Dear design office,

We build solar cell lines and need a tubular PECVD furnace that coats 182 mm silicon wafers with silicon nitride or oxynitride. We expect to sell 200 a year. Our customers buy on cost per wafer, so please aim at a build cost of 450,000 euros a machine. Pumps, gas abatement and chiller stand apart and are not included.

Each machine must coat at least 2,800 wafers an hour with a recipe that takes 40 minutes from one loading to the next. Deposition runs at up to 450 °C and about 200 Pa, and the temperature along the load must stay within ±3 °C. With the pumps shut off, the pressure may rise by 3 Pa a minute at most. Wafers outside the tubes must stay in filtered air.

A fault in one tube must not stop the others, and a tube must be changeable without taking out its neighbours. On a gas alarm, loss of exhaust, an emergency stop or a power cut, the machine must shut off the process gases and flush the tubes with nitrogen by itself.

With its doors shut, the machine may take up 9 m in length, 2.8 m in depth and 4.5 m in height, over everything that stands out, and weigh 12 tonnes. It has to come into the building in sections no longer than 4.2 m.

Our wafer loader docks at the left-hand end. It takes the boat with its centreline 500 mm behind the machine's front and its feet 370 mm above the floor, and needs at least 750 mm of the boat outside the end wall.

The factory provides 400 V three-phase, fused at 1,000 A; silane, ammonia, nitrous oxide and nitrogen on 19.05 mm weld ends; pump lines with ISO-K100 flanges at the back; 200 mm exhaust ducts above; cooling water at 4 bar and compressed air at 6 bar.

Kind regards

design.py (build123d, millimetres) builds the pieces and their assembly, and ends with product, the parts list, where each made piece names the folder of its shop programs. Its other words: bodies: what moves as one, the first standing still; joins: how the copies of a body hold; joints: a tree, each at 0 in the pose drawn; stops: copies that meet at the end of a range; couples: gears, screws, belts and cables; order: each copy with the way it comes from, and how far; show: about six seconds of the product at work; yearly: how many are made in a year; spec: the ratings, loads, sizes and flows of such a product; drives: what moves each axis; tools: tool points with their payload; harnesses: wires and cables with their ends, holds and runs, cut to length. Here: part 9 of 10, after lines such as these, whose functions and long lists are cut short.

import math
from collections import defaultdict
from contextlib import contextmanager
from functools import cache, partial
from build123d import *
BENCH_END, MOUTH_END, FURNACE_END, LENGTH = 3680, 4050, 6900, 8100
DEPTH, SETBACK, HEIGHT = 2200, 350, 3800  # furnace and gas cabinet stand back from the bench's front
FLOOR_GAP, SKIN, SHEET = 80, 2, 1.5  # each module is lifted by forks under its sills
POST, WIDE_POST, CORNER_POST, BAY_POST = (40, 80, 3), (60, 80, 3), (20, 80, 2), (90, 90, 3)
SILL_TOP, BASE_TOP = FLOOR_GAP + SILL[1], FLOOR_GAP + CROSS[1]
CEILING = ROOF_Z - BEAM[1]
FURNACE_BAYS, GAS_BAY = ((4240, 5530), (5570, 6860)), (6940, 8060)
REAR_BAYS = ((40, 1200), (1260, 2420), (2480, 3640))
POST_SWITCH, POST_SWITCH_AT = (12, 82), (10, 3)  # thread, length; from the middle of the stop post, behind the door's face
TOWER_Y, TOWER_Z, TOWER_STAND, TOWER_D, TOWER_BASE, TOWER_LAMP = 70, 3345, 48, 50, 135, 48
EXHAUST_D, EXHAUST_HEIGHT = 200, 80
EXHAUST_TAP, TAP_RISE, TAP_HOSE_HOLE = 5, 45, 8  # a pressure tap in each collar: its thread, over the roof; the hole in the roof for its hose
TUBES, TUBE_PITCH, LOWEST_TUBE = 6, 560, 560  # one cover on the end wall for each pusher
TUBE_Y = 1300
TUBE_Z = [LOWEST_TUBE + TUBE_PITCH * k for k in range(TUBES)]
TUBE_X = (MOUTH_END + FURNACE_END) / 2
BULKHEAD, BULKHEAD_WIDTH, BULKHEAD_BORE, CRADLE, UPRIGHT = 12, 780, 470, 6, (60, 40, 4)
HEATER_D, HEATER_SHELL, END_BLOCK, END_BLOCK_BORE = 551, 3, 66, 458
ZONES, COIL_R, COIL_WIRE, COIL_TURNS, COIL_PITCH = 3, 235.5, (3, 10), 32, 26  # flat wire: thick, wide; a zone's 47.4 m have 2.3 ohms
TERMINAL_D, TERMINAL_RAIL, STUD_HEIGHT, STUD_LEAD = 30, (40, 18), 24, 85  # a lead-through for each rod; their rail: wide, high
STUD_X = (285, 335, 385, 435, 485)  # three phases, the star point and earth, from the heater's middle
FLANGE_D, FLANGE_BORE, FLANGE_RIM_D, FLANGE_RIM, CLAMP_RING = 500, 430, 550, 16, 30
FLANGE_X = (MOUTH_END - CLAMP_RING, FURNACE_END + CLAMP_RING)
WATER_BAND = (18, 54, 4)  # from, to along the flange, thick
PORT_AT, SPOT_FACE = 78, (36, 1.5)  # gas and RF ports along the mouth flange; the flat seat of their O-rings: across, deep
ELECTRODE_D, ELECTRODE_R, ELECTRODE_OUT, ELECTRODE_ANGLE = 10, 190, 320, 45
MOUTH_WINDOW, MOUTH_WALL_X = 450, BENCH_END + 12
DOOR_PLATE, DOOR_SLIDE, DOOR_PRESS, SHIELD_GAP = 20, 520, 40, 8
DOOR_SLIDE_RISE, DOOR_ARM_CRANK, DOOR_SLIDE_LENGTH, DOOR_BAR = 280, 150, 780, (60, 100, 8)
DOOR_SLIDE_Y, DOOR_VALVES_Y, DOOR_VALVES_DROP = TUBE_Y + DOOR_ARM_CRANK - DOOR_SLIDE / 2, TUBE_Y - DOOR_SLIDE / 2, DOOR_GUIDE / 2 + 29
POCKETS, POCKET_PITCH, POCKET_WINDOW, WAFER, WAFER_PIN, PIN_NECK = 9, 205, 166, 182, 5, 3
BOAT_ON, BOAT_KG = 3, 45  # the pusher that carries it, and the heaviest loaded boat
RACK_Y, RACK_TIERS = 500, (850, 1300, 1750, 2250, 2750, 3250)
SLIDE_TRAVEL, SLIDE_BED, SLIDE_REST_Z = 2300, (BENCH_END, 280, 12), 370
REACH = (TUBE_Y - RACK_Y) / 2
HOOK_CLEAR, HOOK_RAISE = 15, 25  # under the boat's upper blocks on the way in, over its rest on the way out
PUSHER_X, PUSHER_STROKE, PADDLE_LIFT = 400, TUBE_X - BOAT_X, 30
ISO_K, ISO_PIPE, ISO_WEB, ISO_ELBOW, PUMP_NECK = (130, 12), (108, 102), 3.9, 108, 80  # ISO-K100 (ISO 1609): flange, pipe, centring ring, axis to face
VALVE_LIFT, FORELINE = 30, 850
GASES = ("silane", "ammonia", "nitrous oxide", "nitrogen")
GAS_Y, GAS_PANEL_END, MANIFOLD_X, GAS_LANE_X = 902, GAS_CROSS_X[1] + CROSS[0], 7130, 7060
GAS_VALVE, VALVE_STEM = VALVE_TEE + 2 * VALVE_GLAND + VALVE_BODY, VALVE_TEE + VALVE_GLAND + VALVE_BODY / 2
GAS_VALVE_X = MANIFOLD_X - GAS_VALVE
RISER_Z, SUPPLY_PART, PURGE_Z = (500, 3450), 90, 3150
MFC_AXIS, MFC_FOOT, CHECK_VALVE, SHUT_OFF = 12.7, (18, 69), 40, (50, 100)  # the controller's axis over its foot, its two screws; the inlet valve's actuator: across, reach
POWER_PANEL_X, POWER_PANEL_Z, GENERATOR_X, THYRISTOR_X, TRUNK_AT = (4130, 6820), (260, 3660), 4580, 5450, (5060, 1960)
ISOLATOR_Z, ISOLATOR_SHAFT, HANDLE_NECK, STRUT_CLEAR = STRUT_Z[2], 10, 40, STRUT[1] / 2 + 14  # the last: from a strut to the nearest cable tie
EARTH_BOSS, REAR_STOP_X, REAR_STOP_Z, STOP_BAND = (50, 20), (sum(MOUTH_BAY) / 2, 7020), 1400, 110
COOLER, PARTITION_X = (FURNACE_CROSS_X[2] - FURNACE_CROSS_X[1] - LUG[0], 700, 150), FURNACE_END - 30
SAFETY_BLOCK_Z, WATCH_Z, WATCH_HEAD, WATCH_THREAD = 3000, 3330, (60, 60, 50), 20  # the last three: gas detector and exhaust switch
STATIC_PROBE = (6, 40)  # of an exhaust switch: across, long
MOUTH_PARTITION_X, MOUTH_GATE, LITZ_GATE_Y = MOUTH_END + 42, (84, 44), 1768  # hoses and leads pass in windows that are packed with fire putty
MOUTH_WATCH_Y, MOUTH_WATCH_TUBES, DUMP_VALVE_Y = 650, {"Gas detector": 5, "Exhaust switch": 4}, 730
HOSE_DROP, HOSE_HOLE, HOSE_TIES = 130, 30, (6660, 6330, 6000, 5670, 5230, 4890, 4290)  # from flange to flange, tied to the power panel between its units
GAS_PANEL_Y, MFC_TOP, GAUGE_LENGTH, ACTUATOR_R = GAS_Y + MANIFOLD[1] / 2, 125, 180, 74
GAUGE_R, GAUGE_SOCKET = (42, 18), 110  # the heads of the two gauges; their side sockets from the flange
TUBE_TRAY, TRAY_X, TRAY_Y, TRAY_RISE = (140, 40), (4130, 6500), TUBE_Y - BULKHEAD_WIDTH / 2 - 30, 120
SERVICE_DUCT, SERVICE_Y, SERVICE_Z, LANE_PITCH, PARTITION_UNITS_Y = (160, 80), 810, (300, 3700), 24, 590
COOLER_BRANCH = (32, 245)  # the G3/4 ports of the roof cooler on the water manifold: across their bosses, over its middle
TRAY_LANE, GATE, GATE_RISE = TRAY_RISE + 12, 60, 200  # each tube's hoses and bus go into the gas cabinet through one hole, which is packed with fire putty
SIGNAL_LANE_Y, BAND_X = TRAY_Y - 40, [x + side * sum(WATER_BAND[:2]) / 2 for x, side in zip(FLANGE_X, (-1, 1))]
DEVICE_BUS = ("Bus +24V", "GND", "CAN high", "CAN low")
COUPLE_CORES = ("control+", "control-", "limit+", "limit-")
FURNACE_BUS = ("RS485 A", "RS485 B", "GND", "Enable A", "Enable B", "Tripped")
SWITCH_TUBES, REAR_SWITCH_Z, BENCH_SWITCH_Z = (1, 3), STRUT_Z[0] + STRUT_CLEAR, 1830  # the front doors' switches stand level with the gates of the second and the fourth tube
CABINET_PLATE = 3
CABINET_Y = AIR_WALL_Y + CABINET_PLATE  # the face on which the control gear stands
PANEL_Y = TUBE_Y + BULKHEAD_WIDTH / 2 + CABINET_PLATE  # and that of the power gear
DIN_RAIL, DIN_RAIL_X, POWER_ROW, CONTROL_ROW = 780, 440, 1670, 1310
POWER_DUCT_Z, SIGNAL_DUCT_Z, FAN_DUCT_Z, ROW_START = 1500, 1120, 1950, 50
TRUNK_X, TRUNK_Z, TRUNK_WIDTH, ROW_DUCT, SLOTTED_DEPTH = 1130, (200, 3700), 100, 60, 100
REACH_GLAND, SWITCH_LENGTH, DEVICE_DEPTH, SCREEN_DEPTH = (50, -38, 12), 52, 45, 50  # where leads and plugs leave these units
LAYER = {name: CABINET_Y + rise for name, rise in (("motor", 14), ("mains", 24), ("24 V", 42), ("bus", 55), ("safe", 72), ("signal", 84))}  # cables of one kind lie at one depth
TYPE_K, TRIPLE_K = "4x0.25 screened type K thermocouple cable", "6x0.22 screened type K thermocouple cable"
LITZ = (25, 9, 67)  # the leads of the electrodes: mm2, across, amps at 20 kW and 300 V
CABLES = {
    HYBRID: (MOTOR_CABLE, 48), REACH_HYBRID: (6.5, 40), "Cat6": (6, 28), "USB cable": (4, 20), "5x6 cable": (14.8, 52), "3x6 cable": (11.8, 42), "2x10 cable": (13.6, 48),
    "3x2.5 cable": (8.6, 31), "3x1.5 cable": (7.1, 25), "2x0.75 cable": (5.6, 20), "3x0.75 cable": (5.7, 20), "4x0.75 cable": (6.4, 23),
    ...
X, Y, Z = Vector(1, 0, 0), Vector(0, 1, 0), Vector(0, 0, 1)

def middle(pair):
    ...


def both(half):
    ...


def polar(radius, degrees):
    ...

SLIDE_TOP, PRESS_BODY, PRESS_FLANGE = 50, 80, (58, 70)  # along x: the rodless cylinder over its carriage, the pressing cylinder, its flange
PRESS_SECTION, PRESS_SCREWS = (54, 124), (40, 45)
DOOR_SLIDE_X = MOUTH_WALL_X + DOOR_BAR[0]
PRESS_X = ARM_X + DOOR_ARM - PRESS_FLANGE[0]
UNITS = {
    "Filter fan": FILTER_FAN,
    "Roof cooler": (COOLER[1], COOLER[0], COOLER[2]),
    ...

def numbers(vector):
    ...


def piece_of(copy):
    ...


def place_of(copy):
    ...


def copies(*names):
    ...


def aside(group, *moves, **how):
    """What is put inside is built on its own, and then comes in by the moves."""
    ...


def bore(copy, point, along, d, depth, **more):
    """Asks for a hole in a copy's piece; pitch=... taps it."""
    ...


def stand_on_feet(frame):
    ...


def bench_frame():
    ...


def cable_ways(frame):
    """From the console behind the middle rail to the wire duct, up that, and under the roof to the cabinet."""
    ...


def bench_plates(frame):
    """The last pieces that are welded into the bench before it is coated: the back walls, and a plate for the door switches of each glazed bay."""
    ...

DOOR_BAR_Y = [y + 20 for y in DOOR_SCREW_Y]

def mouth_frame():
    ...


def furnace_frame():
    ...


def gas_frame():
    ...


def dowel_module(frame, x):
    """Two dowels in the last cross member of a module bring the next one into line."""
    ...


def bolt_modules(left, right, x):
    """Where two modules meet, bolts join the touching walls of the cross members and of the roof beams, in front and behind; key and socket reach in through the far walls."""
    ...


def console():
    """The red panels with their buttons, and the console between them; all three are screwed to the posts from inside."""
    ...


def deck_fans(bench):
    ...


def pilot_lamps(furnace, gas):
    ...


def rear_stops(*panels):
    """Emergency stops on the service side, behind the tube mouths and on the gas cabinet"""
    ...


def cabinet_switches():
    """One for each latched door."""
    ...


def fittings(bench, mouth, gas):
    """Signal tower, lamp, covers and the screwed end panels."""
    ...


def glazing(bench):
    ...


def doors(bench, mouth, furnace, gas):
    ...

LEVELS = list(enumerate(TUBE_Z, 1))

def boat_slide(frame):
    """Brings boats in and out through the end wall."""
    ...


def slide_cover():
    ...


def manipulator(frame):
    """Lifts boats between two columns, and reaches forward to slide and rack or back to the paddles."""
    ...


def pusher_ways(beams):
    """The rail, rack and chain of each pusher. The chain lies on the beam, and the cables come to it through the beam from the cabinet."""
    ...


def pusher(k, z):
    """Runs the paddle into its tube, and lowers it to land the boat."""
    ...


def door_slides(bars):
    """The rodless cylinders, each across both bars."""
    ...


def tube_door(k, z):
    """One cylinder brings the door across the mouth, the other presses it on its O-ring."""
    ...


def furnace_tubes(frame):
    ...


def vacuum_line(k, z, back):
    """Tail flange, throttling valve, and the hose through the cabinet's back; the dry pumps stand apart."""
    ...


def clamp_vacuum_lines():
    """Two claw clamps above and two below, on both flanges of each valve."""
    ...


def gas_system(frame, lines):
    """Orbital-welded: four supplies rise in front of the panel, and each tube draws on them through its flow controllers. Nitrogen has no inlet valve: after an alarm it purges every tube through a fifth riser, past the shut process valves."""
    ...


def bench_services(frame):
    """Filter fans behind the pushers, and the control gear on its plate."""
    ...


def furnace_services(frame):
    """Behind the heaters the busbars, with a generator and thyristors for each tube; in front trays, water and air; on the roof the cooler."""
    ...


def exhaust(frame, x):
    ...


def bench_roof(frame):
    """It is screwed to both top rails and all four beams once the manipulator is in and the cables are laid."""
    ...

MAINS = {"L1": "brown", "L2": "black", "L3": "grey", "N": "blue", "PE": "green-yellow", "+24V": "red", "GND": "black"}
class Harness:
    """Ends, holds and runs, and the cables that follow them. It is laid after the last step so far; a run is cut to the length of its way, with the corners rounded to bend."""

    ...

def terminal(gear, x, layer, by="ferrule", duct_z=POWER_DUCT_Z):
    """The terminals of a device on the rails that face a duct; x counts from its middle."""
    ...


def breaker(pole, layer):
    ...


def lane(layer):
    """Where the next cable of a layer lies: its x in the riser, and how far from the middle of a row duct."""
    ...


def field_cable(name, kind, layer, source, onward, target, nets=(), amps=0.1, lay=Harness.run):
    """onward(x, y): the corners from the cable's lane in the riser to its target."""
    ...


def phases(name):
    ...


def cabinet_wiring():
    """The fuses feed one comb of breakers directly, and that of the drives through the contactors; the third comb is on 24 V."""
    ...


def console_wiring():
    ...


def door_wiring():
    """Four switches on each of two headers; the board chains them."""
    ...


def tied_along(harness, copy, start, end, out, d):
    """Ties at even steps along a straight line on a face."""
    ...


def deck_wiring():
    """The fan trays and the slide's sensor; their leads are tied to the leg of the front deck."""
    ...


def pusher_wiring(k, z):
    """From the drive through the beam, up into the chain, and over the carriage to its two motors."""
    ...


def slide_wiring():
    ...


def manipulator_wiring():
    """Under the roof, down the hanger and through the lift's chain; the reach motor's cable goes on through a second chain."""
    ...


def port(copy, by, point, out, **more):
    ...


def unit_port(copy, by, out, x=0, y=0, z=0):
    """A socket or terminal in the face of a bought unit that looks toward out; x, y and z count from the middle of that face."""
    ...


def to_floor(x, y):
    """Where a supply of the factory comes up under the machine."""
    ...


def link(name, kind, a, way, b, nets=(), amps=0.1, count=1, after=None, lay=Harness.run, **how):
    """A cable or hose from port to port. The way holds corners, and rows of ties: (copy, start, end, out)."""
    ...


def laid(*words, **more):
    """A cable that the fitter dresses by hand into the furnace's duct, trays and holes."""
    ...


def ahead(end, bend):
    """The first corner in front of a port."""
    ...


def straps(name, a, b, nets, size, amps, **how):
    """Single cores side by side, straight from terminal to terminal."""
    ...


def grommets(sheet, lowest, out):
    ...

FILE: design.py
def tube_power(k, z):
    """Fuse switches on the busbars feed generator and thyristors; these feed the electrodes, the three zones in star, and the inner heater."""
    name, trunk, generator, thyristors = f"Tube {k}", "Busbar trunk-1", f"RF generator-{k}", f"Thyristor unit-{k}"
    for unit, out, label, size, amps in ((generator, -X, "plasma", 10, 32), (thyristors, X, "heat", 95, 126)):
        tap = unit_port(trunk, "screw", out, z=z - place_of(trunk).position.Z)
        nets = [net for net in phases(f"{name} {label}") if net != "N" or unit == thyristors]
        straps(f"{name} {label} feed", tap, unit_port(unit, "screw", -out, y=(UNITS["Busbar trunk"][2] - UNITS[piece_of(unit)][2]) / 2), nets, size, amps, cover="sleeve")

    zones = Harness(f"{name} zones", 36)
    start = zones.end(**unit_port(thyristors, "screw", X, y=-30, z=STUD_LEAD))
    fork = zones.hold(zones.spots[start] + X * 90, X)
    zones.run(start, fork, dressed=True, cover="sleeve")
    for pin, (net, x) in enumerate(zip(phases(f"{name} zone"), STUD_X), 1):
        face = Vector(TUBE_X + x, TUBE_Y + HEATER_D / 2 + TERMINAL_RAIL[1], z)
        ring = zones.end(f"Coil terminal-{k}", "ring M8", face, Z, row=Y)
        zones.run(fork, (face.X, zones.spots[fork].Y, z + STUD_LEAD), face + (0, 7, STUD_LEAD), ring, dressed=True, cover="conduit 13")
        zones.wires.append([net, f"{start}.{pin}", f"{ring}.1", f"35 mm2 {MAINS[net.split()[-1]]} silicone", 100 * (net != "PE")])

    source, head = unit_port(thyristors, "ferrule", X, y=-80, z=145), place_of(f"Inner heater-{k}").position + X * 70
    level, gap_y = source["point"].Z, PANEL_Y + 40
    if k == 1:
        grommets("Rear partition-1", Vector(PARTITION_X, gap_y, level), -X)
    way = [("Power panel-1", (THYRISTOR_X + 330, PANEL_Y, level), (POWER_PANEL_X[1] - 120, PANEL_Y, level), Y), (PARTITION_X - 40, gap_y, level), (head.X - 30, gap_y, level), head + (50, 150, 0), head + X * 50]
    link(f"{name} inner heater", "3x6 cable", source, way, port(f"Inner heater-{k}", "lead", head, X), [f"{name} inner L{k % 3 + 1}", "N", "PE"], 26)

    (across, down), between = polar(1, ELECTRODE_ANGLE), z - TUBE_PITCH / 2
    for side, electrode in ((-1, "Short electrode"), (1, "Long electrode")):
        tip, out = Vector(FLANGE_X[0] - PORT_AT, TUBE_Y, z) + Vector(0, side * across, -down) * (ELECTRODE_OUT - 8 * (side < 0)), Vector(0, across, -down)
        source, clamp = unit_port(generator, "screw", -X, y=-60 - 20 * side, z=-170), port(f"{electrode}-{k}", "screw", tip + out * (side < 0) * ELECTRODE_D / 2, out)
        litz, y = Harness(f"{name} {electrode.lower()}", 4 * LITZ[1]), source["point"].Y
        ends, way = (litz.end(**source), litz.end(**clamp)), [ahead(source, 50), (MOUTH_END + 60, y, between)]
        if side < 0:  # along the bulkhead, and between two flanges
            tie = Vector(MOUTH_END, PANEL_Y - 50, between)
            way += [(MOUTH_END - LITZ[1] / 2, y, between), *tied_along(litz, "Mouth bulkhead-1", tie, tie - Y * 100, -X, LITZ[1]), tie - (LITZ[1] / 2, 140, 0), (tip.X, TUBE_Y + 90, between)]
        else:
            way.append((tip.X, y, between))
        litz.run(ends[0], *way, ahead(clamp, (clamp["point"].Z - between) / down), ends[1], dressed=True)
        litz.wires.append([f"{name} RF {electrode.split()[0].lower()}", *[f"{end}.1" for end in ends], f"{LITZ[0]} mm2 orange silicone", LITZ[2]])


def rear_stop_port(n):
    return port(f"Stop collar-{n}", "ferrule", place_of(f"Stop collar-{n}").position - Y * DEVICE_DEPTH, -Y, row=X)


def stop_nets(n):
    return [f"Rear stop {n} {channel} {way}" for channel in "AB" for way in ("out", "back")]


def furnace_supplies():
    """400 V comes up from the floor to the isolator on the busbars, which also feed the bench and the cooler. The bench sends back 24 V, the bus and the enable loop."""
    trunk, isolator = "Busbar trunk-1", "Main isolator-1"
    for n, x in enumerate((-92, 0, 92), 1):
        inlet = unit_port(isolator, "screw", -Z, x=x, y=10) | {"row": Y}
        straps(f"Supply {n}", to_floor(inlet["point"].X, inlet["point"].Y) | {"row": Y}, inlet, phases("Mains")[:4], 300, 290, cover="conduit 70")
    for n, x in enumerate(both(60), 1):
        bar = unit_port(trunk, "screw", -Z, x=x)
        straps(f"Supply earth {n}", to_floor(bar["point"].X, bar["point"].Y), bar, ["PE"], 300, 0)
    stud = place_of("Earth boss-1").position + Y * EARTH_BOSS[1]
    straps("Furnace earth", port(trunk, "screw", (TRUNK_AT[0] + UNITS["Busbar trunk"][0] / 2, stud.Y + 13, stud.Z), X), port("Earth boss-1", "ring M16", stud, -X, row=Y, mm2=300), ["PE"], 300, 0)
    top, fans = unit_port(trunk, "ferrule", Z), Vector(TRUNK_AT[0], TUBE_Y + COOLER[1] / 2 - 40, HEIGHT)
    bore("Furnace roof-1", fans, -Z, 22, SKIN)
    link("Cooler fans", "3x1.5 cable", top, [ahead(top, 140), (fans.X, fans.Y, ahead(top, 140).Z)], port("Roof cooler-1", "lead", fans, -Z), ["Cooler L1", "N", "PE"], 2)

    wall, gap = "Mouth wall-1", TUBE_Z[2] + TUBE_PITCH / 2
    bore(wall, (MOUTH_WALL_X, CABINET_Y + SLOTTED_DEPTH / 2, FAN_DUCT_Z), -X, 90, SHEET)

    def from_bench(layer, source):
        (x, up), spot, y = lane(layer), source["point"], LAYER[layer]
        row = (POWER_DUCT_Z if spot.Z > CONTROL_ROW else SIGNAL_DUCT_Z) + up
        return [(spot.X, y, row), (x, y, row), (x, y, FAN_DUCT_Z), (MOUTH_WALL_X + 70, y, FAN_DUCT_Z)]

    inlet, tap = terminal("Terminal strip", 45, "mains"), unit_port(trunk, "ferrule", -X, y=-45, z=gap - TRUNK_AT[1])
    ties = ("Power panel-1", *[(POWER_PANEL_X[0] + x, PANEL_Y, gap - STRUT_CLEAR) for x in (105, 135)], Y)
    link("Bench feed", "5x6 cable", inlet, [*from_bench("mains", inlet), (POWER_PANEL_X[0] - 70, PANEL_Y + 20, gap - STRUT_CLEAR), ties, (POWER_PANEL_X[0] + 235, PANEL_Y + 15, gap)], tap, phases("Bench"), 23, lay=Harness.climb)

    source, coil = terminal("Safety relay", -20, "24 V"), unit_port(isolator, "ferrule", -X, z=STRUT_CLEAR)
    corner = ahead(coil, 60)
    ties = ("Power panel-1", *[(POWER_PANEL_X[0] + x, PANEL_Y, corner.Z) for x in (120, 200)], Y)
    way = [*from_bench("24 V", source), (POWER_PANEL_X[0] - 70, PANEL_Y + 10, corner.Z), ties, (corner.X, PANEL_Y + 3, corner.Z), corner]
    link("Main trip", "2x0.75 cable", source, way, coil, ["Trip +24V", "GND"], 1)

    source, button = terminal("Safety relay", 18, "signal"), rear_stop_port(1)
    ties = (wall, *[(MOUTH_WALL_X, DEPTH - 160, z) for z in (FAN_DUCT_Z - 200, REAR_STOP_Z + 120)], X)
    link("Rear stop 1", "4x0.25 cable", source, [*from_bench("signal", source), ties, (MOUTH_WALL_X + 3, DEPTH - 160, REAR_STOP_Z), ahead(button, 110)], button, stop_nets(1))

    # One line carries the bus and the enable loop up the generators and down the thyristor units.
    start, units = terminal("Safety relay", 0, "24 V", duct_z=SIGNAL_DUCT_Z), copies("RF generator") + copies("Thyristor unit")[::-1]
    for n, unit in enumerate(units):
        onward = Z if n < TUBES else -Z
        finish = unit_port(unit, "M12 8", -onward, x=-90, y=80)
        corner = ahead(finish, 40)
        way = [ahead(start, 40), corner]
        if n == TUBES:
            way[1] = Vector(corner.X, corner.Y, way[0].Z)
        if n == 0:
            x = POWER_PANEL_X[0] + 60
            way = [*from_bench("24 V", start), (x, PANEL_Y + 30, FAN_DUCT_Z - 20), ("Power panel-1", (x, PANEL_Y, FAN_DUCT_Z - 140), (x, PANEL_Y, corner.Z + 120), Y), (x, PANEL_Y + 20, corner.Z), corner]
        link(f"Furnace bus {n + 1}", "8x0.25 screened cable", start, way, finish | ({"fitted_in_place": True} if n == 0 else {}), FURNACE_BUS)
        start = unit_port(unit, "M12 8", onward, x=90, y=80)

    # Across the foot of the mouth wall, and along the lowest tray to the front partition
    for n, (name, kind, layer, source, by, nets, amps) in enumerate((
        ("Island supply", "2x10 cable", "24 V", breaker(13, "24 V"), "ferrule", ["Island +24V", "GND"], 15),
        ("Island network", "Cat6", "bus", terminal("Controller", -20, "bus", "RJ45", SIGNAL_DUCT_Z) | {"keyed": "label"}, "RJ45", (), 0.1),
        ("Gas interlock", "4x0.75 cable", "safe", terminal("Safety relay", 0, "safe"), "ferrule", ["Valves +24V", "GND", "Limiter A", "Limiter B"], 1.3),
    )):
        y, z, level = LAYER["24 V"] - 60 - 25 * n, BASE_TOP + 45 + 25 * n, TUBE_Z[0] + TRAY_LANE + 9 * n
        way = [*from_bench(layer, source), (MOUTH_WALL_X + 30, y, FAN_DUCT_Z - 120), (wall, (MOUTH_WALL_X, y, FAN_DUCT_Z - 260), (MOUTH_WALL_X, y, z + 100), X), (MOUTH_WALL_X + 8, y, z)]
        way += [(DOOR_SLIDE_X + 14, DOOR_BAR_Y[1] - side, z) for side in both(DOOR_BAR[1] / 2 + 25)]
        way += [(wall, (MOUTH_WALL_X, DOOR_BAR_Y[1] - 250, z), (MOUTH_WALL_X, TRAY_Y + 150, z), X), (MOUTH_WALL_X + 10, TRAY_Y + 50, z), *[(MOUTH_END - 70 - 12 * n, TRAY_Y - 50, up) for up in (z, level)]]
        finish = unit_port("Valve island-1", by, -X, y=35 * (n - 1), z=-185)
        link(name, kind, source, [*way, *to_tray(finish, n, level, TRAY_Y - 50)[::-1]], finish, nets, amps, lay=Harness.run if n else Harness.trayed)


def service_way(source, n, level):
    """From the face of a unit on the front partition into lane n of the service duct, and along it to this height."""
    start = ahead(source, 45)
    x, y = PARTITION_X - 12 - 11 * (n // TUBES), SERVICE_Y + LANE_PITCH * (n % TUBES - (TUBES - 1) / 2)
    if abs(level - start.Z) < 320:
        return [start, Vector(start.X, y, level)]
    return [start, Vector(start.X, y, start.Z), Vector(x, y, start.Z + math.copysign(170, level - start.Z)), Vector(x, y, level)]


def to_tray(source, n, level, y):
    return [*service_way(source, n, level), Vector(TRAY_X[1] + 30, y, level)]


def out_of_tray(end, y, level):
    """Up out of a tray's lane, and over its side to a port that looks along it."""
    corner = ahead(end, 60)
    return [Vector(corner.X + 220, y, level), Vector(corner.X + 100, y, corner.Z), corner]


def to_gate(source, n, level):
    """Along lane n of the service duct, and round to a hole in its floor at this height."""
    way = service_way(source, n, level)
    turn = Vector(way[0].X, SERVICE_Y, level)
    climb = turn.Z - way[0].Z
    return [*way[:-1], way[-1] - Z * math.copysign(170, climb), turn] if abs(climb) > 480 else [way[0], turn]


def tube_services(k, z):
    """Thermocouples, cooling water through both flanges in series, air for the valves, and the bus through flow controllers, throttle and gauge."""
    name, n, level, gate, island = f"Tube {k}", k - 1, z + TRAY_LANE, z + GATE_RISE, "Valve island-1"
    for zone in range(ZONES):
        probe = f"Thermocouple-{ZONES * n + zone + 1}"
        plane, y = Plane(place_of(probe)), TRAY_Y - 10 + 6 * zone
        head = plane.from_local_coords((0, 14, 62))
        socket = unit_port("Zone controller-1", "pluggable 3.81 4", -X, y=45 * (zone - 1), z=45 * (n - 2.5))
        way = [*to_tray(socket, 4 * TUBES + n, level, y), (head.X + 150, y, level), (head.X, y, level + 55), head + plane.y_dir * (level + 55 - head.Z)]
        laid(f"{name} thermocouple {zone + 1}", TYPE_K, socket, way, port(probe, "lead", head, plane.y_dir), [f"T{k}.{zone + 1} {core}" for core in COUPLE_CORES])
    socket, head = unit_port("Zone controller-1", "pluggable 3.81 4", -X, y=85, z=45 * (n - 2.5)), place_of(f"Inner heater-{k}").position + (45, -12, 0)
    way = [*to_gate(socket, 4 * TUBES + n, gate + 12), *[(BAND_X[1], y, gate + 12) for y in (SERVICE_Y, GAS_PANEL_Y + 60)], head - Y * 190]
    laid(f"{name} inner thermocouple", TYPE_K, socket, way, port(f"Inner heater-{k}", "lead", head, -Y), [f"T{k}.{ZONES + 1} {core}" for core in COUPLE_CORES])
    probe = f"Profile thermocouple-{k}"
    socket, head = unit_port("Zone controller-1", "pluggable 3.81 6", -X, y=-85, z=45 * (n - 2.5)), place_of(probe).position + (45, -10, 0)
    way = [*to_gate(socket, 5 * TUBES + n, gate + 19), *[(BAND_X[1], y, gate + 19) for y in (SERVICE_Y, GAS_PANEL_Y + 110)], (head.X, GAS_PANEL_Y + 110, gate + 19), (head.X, GAS_PANEL_Y + 110, z)]
    laid(f"{name} profile thermocouple", TRIPLE_K, socket, way, port(probe, "lead", head, -Y), [f"P{k}.{zone + 1} load{pole}" for zone in range(ZONES) for pole in "+-"])

    hose, band = "PU hose 10x7", FLANGE_D / 2 + WATER_BAND[2]
    mouth_x, tail_x = BAND_X
    for copy in ("Service duct-1", "Front partition-1"):
        bore(copy, (PARTITION_X - 5, SERVICE_Y, gate), X, GATE, 10)
    bore("Gas panel-1", (tail_x, GAS_PANEL_Y, gate), Y, GATE, CABINET_PLATE)

    def through_gate(source, layer, up):
        return to_gate(source, layer * TUBES + n, gate + up)

    def band_port(number, x, side):
        return port(f"Water band-{number}", "fitting", (x, TUBE_Y + side * band, z + 2), Y * side)

    flow, back = (unit_port("Water manifold-1", "fitting", -X, x=-25, y=y, z=70 * (n - 3.5)) for y in both(40))
    front = TUBE_Y - band - 70
    link(f"{name} water in", hose, flow, [*through_gate(flow, 0, -15), (tail_x, SERVICE_Y, gate - 15), (tail_x, front, gate - 15), (tail_x, front, z)], band_port(2 * k, tail_x, -1), lay=Harness.climb)
    rear, low = TUBE_Y + band + 70, z - HOSE_DROP
    for copy in (f"Tail plate-{k}", "Mouth bulkhead-1"):
        bore(copy, (place_of(copy).position.X - BULKHEAD, rear, low), X, HOSE_HOLE, 2 * BULKHEAD)
    across = Harness(f"{name} water across", CABLES[hose][1], after="Earth boss-1")  # tied to the power panel before that goes in
    ends = [across.end(**band_port(number, x, 1), after="Water manifold-1") for number, x in ((2 * k, tail_x), (2 * k - 1, mouth_x))]
    ties = [across.tie("Power panel-1", (x, PANEL_Y - CABINET_PLATE, low), -X, -Y, CABLES[hose][0]) for x in HOSE_TIES]
    across.run(ends[0], (tail_x, rear, z), (tail_x, rear, low), (FURNACE_END - 100, rear, low), across.spots[ties[0]] + X * 50, *ties)
    across.run(ties[-1], across.spots[ties[-1]] - X * 50, (MOUTH_END + 100, rear, low), (mouth_x, rear, low), (mouth_x, rear, z), ends[1])
    across.cable(hose, *ends)
    link(f"{name} water out", hose, back, [*to_tray(back, TUBES + n, level, TRAY_Y - 20), (mouth_x, TRAY_Y - 20, level), (mouth_x, front, z)], band_port(2 * k - 1, mouth_x, -1), after="Dump valve-1", lay=Harness.climb)

    row, air, bus = 50 * (n - 2.5), "PU hose 6x4", "4x0.5 screened cable"
    pilot, actuator = unit_port(island, "fitting", -X, y=-40, z=row), Vector(GAS_VALVE_X + VALVE_STEM, GAS_Y - 60, z + 18)
    link(f"{name} gas valve", air, pilot, [*through_gate(pilot, 2, -5), (tail_x, SERVICE_Y, gate - 5), (actuator.X, actuator.Y, gate - 5)], port(f"Process valve-{k}", "fitting", actuator, Z))
    if gate < PURGE_Z < z + TUBE_PITCH:
        pilot = unit_port(island, "fitting", -X, y=-10, z=-155)
        way = [*through_gate(pilot, 1, 10), (tail_x, SERVICE_Y, gate + 10), (actuator.X, actuator.Y, gate + 10)]
        link("Alarm purge valve", air, pilot, way, port("Alarm purge valve-1", "fitting", (actuator.X, actuator.Y, PURGE_Z - 18), -Z))
    valve, pilot, behind_panel = f"Vacuum valve body-{k}", unit_port(island, "fitting", -X, y=-10, z=row), GAS_PANEL_Y + CABINET_PLATE
    actuator = place_of(valve).position + X * 140
    way = [*through_gate(pilot, 3, 0), (tail_x, SERVICE_Y, gate), (tail_x, behind_panel + 35, gate), (tail_x + 100, behind_panel + 8, gate), ("Gas panel-1", (tail_x + 160, behind_panel, gate), (actuator.X - 70, behind_panel, gate), Y)]
    link(f"{name} vacuum valve", air, pilot, [*way, (actuator.X, behind_panel + 5, gate), (actuator.X, TUBE_Y, gate)], port(valve, "fitting", actuator + Z * ACTUATOR_R, Z))

    start = unit_port(island, "M8 4", -X, y=30, z=row)
    for m in range(len(GASES)):
        meter = f"Flow controller-{len(GASES) * n + m + 1}"
        finish, onward = (port(meter, "M8 4", place_of(meter).position + (0, y, MFC_TOP), Z) for y in both(18))
        way = [ahead(start, 40)] if m else [*through_gate(start, 5, 5), (tail_x, SERVICE_Y, gate + 5)]
        link(f"{name} gas bus {m + 1}", bus, start, [*way, ahead(finish, 40)], finish, DEVICE_BUS, [2, 2, 0.1, 0.1], after=meter if m else None, lay=Harness.climb)
        start = onward
    finish, onward = (port(valve, "M8 4", actuator + (x, -ACTUATOR_R, 0), -Y) for x in both(-30))
    corner = ahead(start, 40)
    if k == 1:
        grommets("Gas panel-1", Vector(corner.X, GAS_PANEL_Y, corner.Z), -Y)
    link(f"{name} throttle bus", bus, start, [corner, (corner.X, behind_panel + 50, corner.Z), ahead(finish, 40)], finish, DEVICE_BUS, [0.8, 0.8, 0.1, 0.1])
    gauge = port(f"Vacuum gauge-{k}", "M8 4", place_of(f"Vacuum gauge-{k}").position + X * GAUGE_LENGTH, X)
    link(f"{name} gauge bus", bus, onward, [ahead(onward, 45), ahead(gauge, 30)], gauge, DEVICE_BUS, [0.5, 0.5, 0.1, 0.1])
    ends = [port(copy, "M8 4", place_of(copy).position + (GAUGE_SOCKET, -r, 0), -Y) for copy, r in zip((f"Vacuum gauge-{k}", f"Atmosphere gauge-{k}"), GAUGE_R)]
    link(f"{name} vent bus", bus, ends[0], [ahead(end, reach) for end, reach in zip(ends, (50, 64))], ends[1], DEVICE_BUS)
    for m, (gas, sensor) in enumerate(zip(GASES, copies("Pressure sensor")) if k == TUBES else ()):
        start, finish = unit_port(island, "M8 3", -X, y=30 * m - 45, z=155), port(sensor, "M8 3", place_of(sensor).position + Z * SUPPLY_PART, Z)
        over = ahead(finish, 30 + 8 * m)
        way = [*through_gate(start, 4, 10), (tail_x, SERVICE_Y, gate + 10), (GAS_LANE_X + 30, over.Y, over.Z), over]
        laid(f"{gas} pressure", "3x0.25 cable", start, way, finish, ["Sensor +24V", "GND", f"{gas} pressure"], 0.02)


def door_services():
    """Air, by way of the dump valve, and bus go from one door's valves to the next; a twin hose in a loop feeds each pressing cylinder."""
    level, between = TUBE_Z[0] + TRAY_LANE, TUBE_Z[0] + DOOR_SLIDE_RISE
    for n, (name, kind, by, x, nets) in enumerate((("air", "PU hose 8x6", "fitting", 12, ()), ("bus", "4x0.5 screened cable", "M8 4", 34, DEVICE_BUS))):
        start = unit_port("Valve island-1", by, -X, y=40 * n - 35, z=185)
        lead_in = to_tray(start, 3 + n, level, TRAY_Y - 60)
        if nets:
            lead_in.append((MOUTH_END, TRAY_Y - 60, level))
        else:
            inlet = unit_port("Dump valve-1", by, X, y=20, z=-20)
            link("Door air feed", kind, start, [*lead_in, *out_of_tray(inlet, TRAY_Y - 60, level)], inlet)
            start, lead_in = unit_port("Dump valve-1", by, -X, y=30), []
            bore("Front mouth partition-1", start["point"], -X, HOSE_HOLE, CABINET_PLATE)
        for k, z in LEVELS:
            finish, onward = (port(f"Door slide cylinder-{k}", by, (DOOR_SLIDE_X + x, DOOR_SLIDE_Y - DOOR_SLIDE_LENGTH / 2, z + DOOR_SLIDE_RISE + up), -Y) for up in both(14))
            corner = ahead(finish, 40 + 30 * n)
            way = [ahead(start, 40 + 30 * n), ("Mouth wall-1", *[(MOUTH_WALL_X, corner.Y, z + up) for up in both(110)], X)]
            if k == 1:
                way = [*lead_in, (FLANGE_X[0] - 45, corner.Y, between), (PRESS_X + PRESS_BODY, corner.Y, between)]
            link(f"Door {k} {name}", kind, start, [*way, corner], finish, nets, [0.6, 0.6, 0.1, 0.1], lay=Harness.climb if k == 1 and nets else Harness.run)
            start = onward
    for k, z in LEVELS:
        x = DOOR_SLIDE_X + SLIDE_TOP / 2
        valves = port(f"Door slide cylinder-{k}", "fitting", (x, DOOR_VALVES_Y, z + DOOR_SLIDE_RISE - DOOR_VALVES_DROP), -Y, row=X)
        cylinder = port(f"Door press cylinder-{k}", "fitting", (x, TUBE_Y - PRESS_SECTION[0] / 2, z), -Y, row=X)
        link(f"Door {k} press", "PU hose 6x4", valves, [(x, DOOR_VALVES_Y - 110, end["point"].Z) for end in (valves, cylinder)], cylinder, count=2, cover="bonded")


def furnace_wiring():
    furnace_supplies()
    for k, z in LEVELS:
        tube_power(k, z)
        tube_services(k, z)
    door_services()
    manifold, island, top = "Water manifold-1", "Valve island-1", TUBE_Z[-1] + TRAY_LANE
    for n, (name, y) in enumerate(zip(("flow", "return"), both(40))):
        main = unit_port(manifold, "fitting", -Z, y=y)
        link(f"Water {name}", "PU hose 32x25", main, [ahead(main, 80), (PARTITION_X - 110, main["point"].Y, BASE_TOP + 60)], to_floor(PARTITION_X - 110, main["point"].Y))
        branch, coil = unit_port(manifold, "fitting", -X, x=-25, y=y, z=COOLER_BRANCH[1]), Vector(TUBE_X + COOLER[0] / 3 + y, TUBE_Y - COOLER[1] / 2 + 40, HEIGHT)
        bore("Furnace roof-1", coil, -Z, 40, SKIN)
        lane_y, level = TRAY_Y + 20 + 28 * n, top + 6
        way = [*to_tray(branch | {"point": branch["point"] - X * 55}, 5 * TUBES + 2 + 2 * n, level, lane_y), (coil.X + 280, lane_y, level), (coil.X + 150, lane_y, coil.Z - 240), coil - Z * 240]
        link(f"Cooler {name}", "PU hose 25x19", branch, way, port("Roof cooler-1", "fitting", coil, -Z))
    inlet = unit_port(island, "fitting", -Y, z=-170)
    corner = ahead(inlet, 45)
    ties = ("Front partition-1", (PARTITION_X, corner.Y, corner.Z - 200), (PARTITION_X, corner.Y, BASE_TOP + 250), -X)
    link("Air supply", "PU hose 10x7", inlet, [corner, ties, (PARTITION_X - 80, corner.Y, BASE_TOP + 60)], to_floor(PARTITION_X - 80, corner.Y))
    ends = unit_port(island, "M12 8", Z, y=-40), unit_port("Zone controller-1", "M12 8", -Z, x=10, y=50)
    link("Zone bus", "8x0.25 screened cable", ends[0], [ahead(end, 40) for end in ends], ends[1], [*DEVICE_BUS, "Limiter A", "Limiter B"], 0.4)
    ends = unit_port(manifold, "M12 12", Z), unit_port(island, "M12 12", -Z, x=-5)
    link("Flow switches", "10x0.25 cable", ends[0], [], ends[1], ["Sensor +24V", "GND", *[f"Flow {n}" for n in range(1, 9)]], 0.05)
    start = unit_port(island, "fitting", -X, y=-40, z=-155)
    way = [*to_gate(start, 4 * TUBES + 1, TUBE_Z[0] + GATE_RISE - 10), (BAND_X[1] - 20, SERVICE_Y, TUBE_Z[0] + GATE_RISE - 10)]
    for n, (gas, valve) in enumerate(zip(GASES, copies("Inlet valve"))):  # one pilot line holds all three open
        finish, onward = (port(valve, "fitting", place_of(valve).position + (x, -SHUT_OFF[1], SUPPLY_PART / 2), -Y) for x in both(8))
        corner = ahead(finish, 45)
        link(f"{gas} inlet valve", "PU hose 6x4", start, [ahead(start, 45), corner] if n else [*way, (GAS_LANE_X, corner.Y, TUBE_Z[0]), corner - X * 100, corner], finish)
        start = onward
    for n, lamp in enumerate(copies("Pilot lamp"), 1):
        tail, level = place_of(lamp).position + Y * 35, TUBE_Z[1] + TRAY_LANE
        bore(f"Lamp post-{n}", (tail.X, SETBACK + POST[1], tail.Z), -Y, 10, POST[2])
        if tail.X < PARTITION_X:
            source = unit_port(island, "ferrule", -X, y=40, z=185)
            way = [*to_tray(source, 2, level, SIGNAL_LANE_Y), (tail.X + 120, SIGNAL_LANE_Y, level), (tail.X, SIGNAL_LANE_Y, tail.Z)]
        else:
            source = unit_port(island, "ferrule", -Y, z=tail.Z - place_of(island).position.Z)
            way = [ahead(source, 30), (tail.X, ahead(source, 30).Y, tail.Z)]
            bore("Front partition-1", (PARTITION_X, way[0].Y, tail.Z), X, 10, CABINET_PLATE)
        laid(f"Pilot lamp {n}", "2x0.25 cable", source, way, port(lamp, "lead", tail, Y), [f"Pilot {n} +24V", "GND"])


def mouth_exhaust_tap():
    """The mouth box stands open to the bench, so its exhaust switch reads the suction in the collar."""
    switch, collar, roof = "Exhaust switch-2", "Exhaust collar-1", "Mouth box roof-1"
    probe = port(switch, "fitting", place_of(switch).position - X * STATIC_PROBE[1], -X)
    tap = port(collar, "fitting", place_of(collar).position + (0, -EXHAUST_D / 2, TAP_RISE), -Y)
    start, finish, y, under = ahead(probe, 45), ahead(tap, 110), MOUTH_WATCH_Y - WATCH_HEAD[0], CEILING - 30
    bore(roof, (finish.X, finish.Y, HEIGHT), -Z, TAP_HOSE_HOLE, SKIN)
    way = [start, (start.X, y, start.Z + 70), (MOUTH_PARTITION_X - 3, y, start.Z + 150), ("Front mouth partition-1", *[(MOUTH_PARTITION_X, y, z) for z in (start.Z + 200, under - 60)], -X), (MOUTH_PARTITION_X - 3, y, under)]
    way += [(finish.X, y, under), (finish.X, y + 90, HEIGHT - SKIN - 3), (roof, *[(finish.X, along, HEIGHT - SKIN) for along in (y + 130, finish.Y - 200)], -Z)]
    link("Mouth exhaust tap", "PU hose 6x4", probe, [*way, (finish.X, finish.Y - 160, HEIGHT - SKIN - 3), (finish.X, finish.Y - 80, under), (finish.X, finish.Y, under), finish], tap)


def interlock_wiring():
    """The front doors, the gas detectors and the exhaust switches report to the safety block, which works the dump valve; the furnace's rear doors and the far stop button close the enable loop at its last units; the bench's rear doors go to the safety controller."""
    block, kind, switches = "Safety block-1", "4x0.25 cable", copies("Cabinet switch")[: -len(REAR_BAYS)]
    wall = "Mouth wall-1"

    def sensor_cable(name, socket, way, sensor):
        laid(name, kind, socket, way, sensor, ["Sensor +24V", f"{name} A", "GND", f"{name} B"], 0.15)

    def lead(switch):
        plane = Plane(place_of(switch))
        return port(switch, "lead", plane.origin + plane.z_dir * POST_SWITCH[1], plane.z_dir)

    ends = unit_port("Zone controller-1", "M12 8", Z, x=25, y=45), unit_port(block, "M12 8", -Z, y=45)
    ties = [Vector(PARTITION_X, end["point"].Y, ahead(end, 120).Z) for end in ends]
    link("Safety bus", "4x0.25 screened cable", ends[0], [("Front partition-1", *ties, -X)], ends[1], DEVICE_BUS, [0.6, 0.6, 0.1, 0.1])
    for head in ("Gas detector-1", "Exhaust switch-1"):
        spot = place_of(head).position - (WATCH_HEAD[2] / 2, 0, WATCH_HEAD[1] / 2)
        sensor_cable(piece_of(head), unit_port(block, "M8 4", Z, y=spot.Y - PARTITION_UNITS_Y), [], port(head, "M8 4", spot, -Z))

    for (name, n), up in zip(MOUTH_WATCH_TUBES.items(), both(-100)):
        socket, level = unit_port(block, "M8 4", -X, z=up), TUBE_Z[n] + TRAY_LANE
        spot = place_of(f"{name}-2").position + (WATCH_HEAD[2] / 2, WATCH_HEAD[0] / 2, 0)
        way = [*to_tray(socket, n, level, SIGNAL_LANE_Y), (spot.X + 120, SIGNAL_LANE_Y, level), (spot.X, SIGNAL_LANE_Y, spot.Z)]
        sensor_cable(f"Mouth {name.lower()}", socket, way, port(f"{name}-2", "M8 4", spot, Y))
    mouth_exhaust_tap()
    socket, valve, level = unit_port(block, "M8 4", -X, z=-50), unit_port("Dump valve-1", "M8 4", X, y=-20, z=20), TUBE_Z[0] + TRAY_LANE
    way = [*to_tray(socket, 2, level, SIGNAL_LANE_Y), *out_of_tray(valve, SIGNAL_LANE_Y, level)]
    laid("Dump valve", kind, socket, way, valve, ["Dump A", "Dump B", "GND", "Dump monitor"], 0.15)
    for n, switch in enumerate(switches[:-2]):
        socket, (x, y, z), tray = unit_port(block, "M8 4", -X, y=both(30)[n % 2], z=50 * (n // 2 - 1.5)), lead(switch)["point"], SWITCH_TUBES[n % 2]
        if x > FURNACE_END:  # through a gate and along the gas panel
            ties = [Vector(along, GAS_PANEL_Y, z + GATE) for along in (GAS_LANE_X + 40, x - 70)]
            way = [*to_gate(socket, n, z + 15), (BAND_X[1], SERVICE_Y, z + 15), ties[0] - (50, 4, 0), ("Gas panel-1", *ties, -Y), ties[1] + (70, -4, 0), (x, y + 100, z)]
        elif x > MOUTH_END:
            level = TUBE_Z[tray] + TRAY_LANE
            way = [*to_tray(socket, n, level, SIGNAL_LANE_Y), (x + 120, SIGNAL_LANE_Y, level), (x, SIGNAL_LANE_Y, z)]
        else:  # from the lowest tray under the tube doors, and up the mouth wall
            level, low, rise = TUBE_Z[0] + TRAY_LANE, BASE_TOP + 70 - 25 * n, y + 140 - 25 * n
            way = [*to_tray(socket, n, level, SIGNAL_LANE_Y), *[(MOUTH_END - 50, SIGNAL_LANE_Y, up) for up in (level, low)], (MOUTH_WALL_X + 4, 680, low)]
            way += [(wall, (MOUTH_WALL_X, 620, low), (MOUTH_WALL_X, rise + 60, low), X), (MOUTH_WALL_X + 3, rise, low)]
            way += [(wall, (MOUTH_WALL_X, rise, low + 60), (MOUTH_WALL_X, rise, z - 70), X), (MOUTH_WALL_X + 3, rise, z), (x, y + 50, z)]
        sensor_cable(f"Cabinet door {n + 1}", socket, way, lead(switch))

    near, far = map(lead, switches[-2:])
    socket = unit_port("Thyristor unit-1", "M8 4", -Z, x=near["point"].X - THYRISTOR_X, y=80)
    sensor_cable("Rear door 1", socket, [(socket["point"].X, socket["point"].Y, REAR_SWITCH_Z)], near)
    socket = unit_port("Thyristor unit-1", "M8 4", -Z, x=110, y=-60)
    drop, turn = Vector(socket["point"].X, socket["point"].Y, REAR_SWITCH_Z), Vector(far["point"].X, PANEL_Y, REAR_SWITCH_Z)
    start = Vector(drop.X + 130, PANEL_Y, REAR_SWITCH_Z)
    sensor_cable("Rear door 2", socket, [drop, start + (-50, 3, 0), ("Power panel-1", start, turn - X * 70, Y), turn + Y * 3], far)

    socket, button = unit_port("Thyristor unit-2", "M8 4", X, y=-80, z=-160), rear_stop_port(2)
    level, y, back = socket["point"].Z, DEPTH - 160, PARTITION_X + CABINET_PLATE
    bore("Rear partition-1", (PARTITION_X, PANEL_Y + 40, level), X, 22, CABINET_PLATE)
    way = [("Power panel-1", (THYRISTOR_X + 330, PANEL_Y, level), (POWER_PANEL_X[1] - 120, PANEL_Y, level), Y), *[(PARTITION_X + x, PANEL_Y + 40, level) for x in both(40)]]
    way += [(back + 3, y, level), ("Rear partition-1", (back, y, level + 80), (back, y, REAR_STOP_Z - 80), X), (back + 3, y, REAR_STOP_Z), ahead(button, 110)]
    laid("Rear stop 2", kind, socket, way, button, stop_nets(2))

    for n, switch in enumerate(copies("Cabinet switch")[-len(REAR_BAYS) :], 1):
        name, sensor = f"Bench rear door {n}", lead(switch)
        leave = max(sensor["point"].X, TRUNK_X + 130)

        def onward(x, y):
            return [(x, y, FAN_DUCT_Z - 10), (leave, y, FAN_DUCT_Z - 10), (leave, y, BENCH_SWITCH_Z), ahead(sensor, 60)]

        field_cable(name, kind, "signal", terminal("Safety relay", 20 * (n - 2), "signal", duct_z=SIGNAL_DUCT_Z), onward, sensor, ["Sensor +24V", f"{name} A", "GND", f"{name} B"], 0.15, lay=Harness.climb)

def lay_out():
    """Each frame is welded, coated and stood on its feet; after that nothing is welded to it. The modules are fitted out one by one and bolted together in line; doors and covers go on last."""
    bench = bench_frame()
    cable_ways(bench)
    bench_plates(bench)
    stand_on_feet(bench)
    bench_services(bench)
    cabinet_wiring()
    deck_fans(bench)
    boat_slide(bench)
    deck_wiring()
    slide_wiring()
    slide_cover()
    manipulator(bench)
    manipulator_wiring()
    pusher_ways(bench.beams)
    for k, z in LEVELS:
        pusher(k, z)
        pusher_wiring(k, z)
    dowel_module(bench, BENCH_END)
    with aside("mouth box", X * 100):
        mouth = mouth_frame()
        exhaust(mouth, middle((BENCH_END, MOUTH_END)))
        stand_on_feet(mouth)
        door_slides(mouth.bars)
        for k, z in LEVELS:
            tube_door(k, z)
    bolt_modules(bench, mouth, BENCH_END)
    dowel_module(mouth, MOUTH_END)
    with aside("furnace", X * 200):
        furnace = furnace_frame()
        stand_on_feet(furnace)
        gas_lines = furnace_tubes(furnace)
        furnace_services(furnace)
    bolt_modules(mouth, furnace, MOUTH_END)
    dowel_module(furnace, FURNACE_END)
    with aside("gas cabinet", X * 400):
        gas = gas_frame()
        exhaust(gas, middle((GAS_PANEL_END, GAS_BAY[1])))
        stand_on_feet(gas)
    bolt_modules(furnace, gas, FURNACE_END)
    gas_system(gas, gas_lines)
    for k, z in LEVELS:
        vacuum_line(k, z, gas.back)
    clamp_vacuum_lines()
    pilot_lamps(furnace, gas)
    rear_stops(mouth.band, gas.back)
    furnace_wiring()
    cabinet_switches()
    interlock_wiring()
    console()
    fittings(bench, mouth, gas)
    console_wiring()
    glazing(bench)
    door_wiring()
    bench_roof(bench)
    doors(bench, mouth, furnace, gas)


lay_out()


def tube_cycle(k):
    dip = PADDLE_LIFT / 2 if k == BOAT_ON else PADDLE_LIFT
    moves = (("door press", DOOR_PRESS), ("door slide", DOOR_SLIDE), ("pusher", PUSHER_STROKE), ("paddle lift", -dip), ("paddle lift", 0), ("pusher", 0), ("door slide", 0), ("door press", 0), ("vacuum valve", VALVE_LIFT))
    beats = [{f"{joint} {k}": value} for joint, value in moves]
    return [*beats, {}] if k % 2 else [{}, *beats]


# The controller lets the lift pass a tube only while that tube's pusher stands at one of its ends.
TO_RACK, PICK = RACK_TIERS[3] - SLIDE_REST_Z, HOOK_CLEAR + HOOK_RAISE
HANDLING = (
    ("reach", -REACH, 0.4), ("lift", PICK, 0.5), ("reach", 0, 0.9), ("lift", TO_RACK + PICK, 0.9), ("reach", -REACH, 0.4),
    ("slide", -SLIDE_TRAVEL, 0.9), ("slide", 0, 0.9), ("lift", TO_RACK, 0.4), ("reach", 0, 0.4), ("lift", 0, 0.7),
)
show = [{"move": {joint: value}, "seconds": seconds} for joint, value, seconds in HANDLING]
for level, height in LEVELS:
    for beat, move in zip(show, tube_cycle(level)):
        beat["move"].update(move)


def mate(copy, standard, z, way):
    """A standard face that lies across the z axis of its piece."""
    plane = Plane(place_of(copy))
    return [copy, standard, numbers(plane.from_local_coords((0, 0, z))), numbers(plane.z_dir * way)]


CHAMBERS = copies("Quartz tube", "Mouth flange", "Tail flange", "Tube door", "Pump neck")
spec = {
    "size": [LENGTH + TOWER_STAND + TOWER_D / 2, None, HEIGHT + COOLER[2]],
    "grams": 9_400_000,
    "mates": [
        *[mate(copy, "ISO-K100 flange", FORELINE, 1) for copy in copies("Foreline hose")],
        *[mate(copy, "weld end 19.05", 0, -1) for copy in copies("Hand valve")],
        mate("Pump neck-1", "ISO-K100 flange", PUMP_NECK, 1),
    ],
    "vacuum": CHAMBERS,
    "mbar": 0.67,
    "wetted": CHAMBERS + copies("Gas riser", "Gas manifold", "Gas line"),
    "meets": ["SiH4", "NH3", "N2O", "N2"],
    "bar": 1.4,
    "wafer": WAFER,
    "range_c": [200, 500],
    "hot": {copy: 600 for copy in copies("Heating coil", "Inner heater")},
    "flows": [
        {"of": "nitrogen", "bar": 1.4, "in": numbers(place_of("Hand valve-4").position + Z * 5), "out": numbers(place_of("Foreline hose-1").position + Y * (FORELINE - 5)), "open": {"vacuum valve 1": VALVE_LIFT}, "shut": {"vacuum valve 1": 0}, "bore": 4},
        {"of": "water", "bar": 4, **{mouth: [BAND_X[0], TUBE_Y + y, TUBE_Z[0]] for mouth, y in zip(("out", "in"), both(FLANGE_D / 2 + 2))}, "bore": 7},
    ],
    "volts": 400,
    "watts": 600_000,  # all on: 18 zones of 23 kW, six inner heaters of 6, six generators that draw 22, and the bench
}
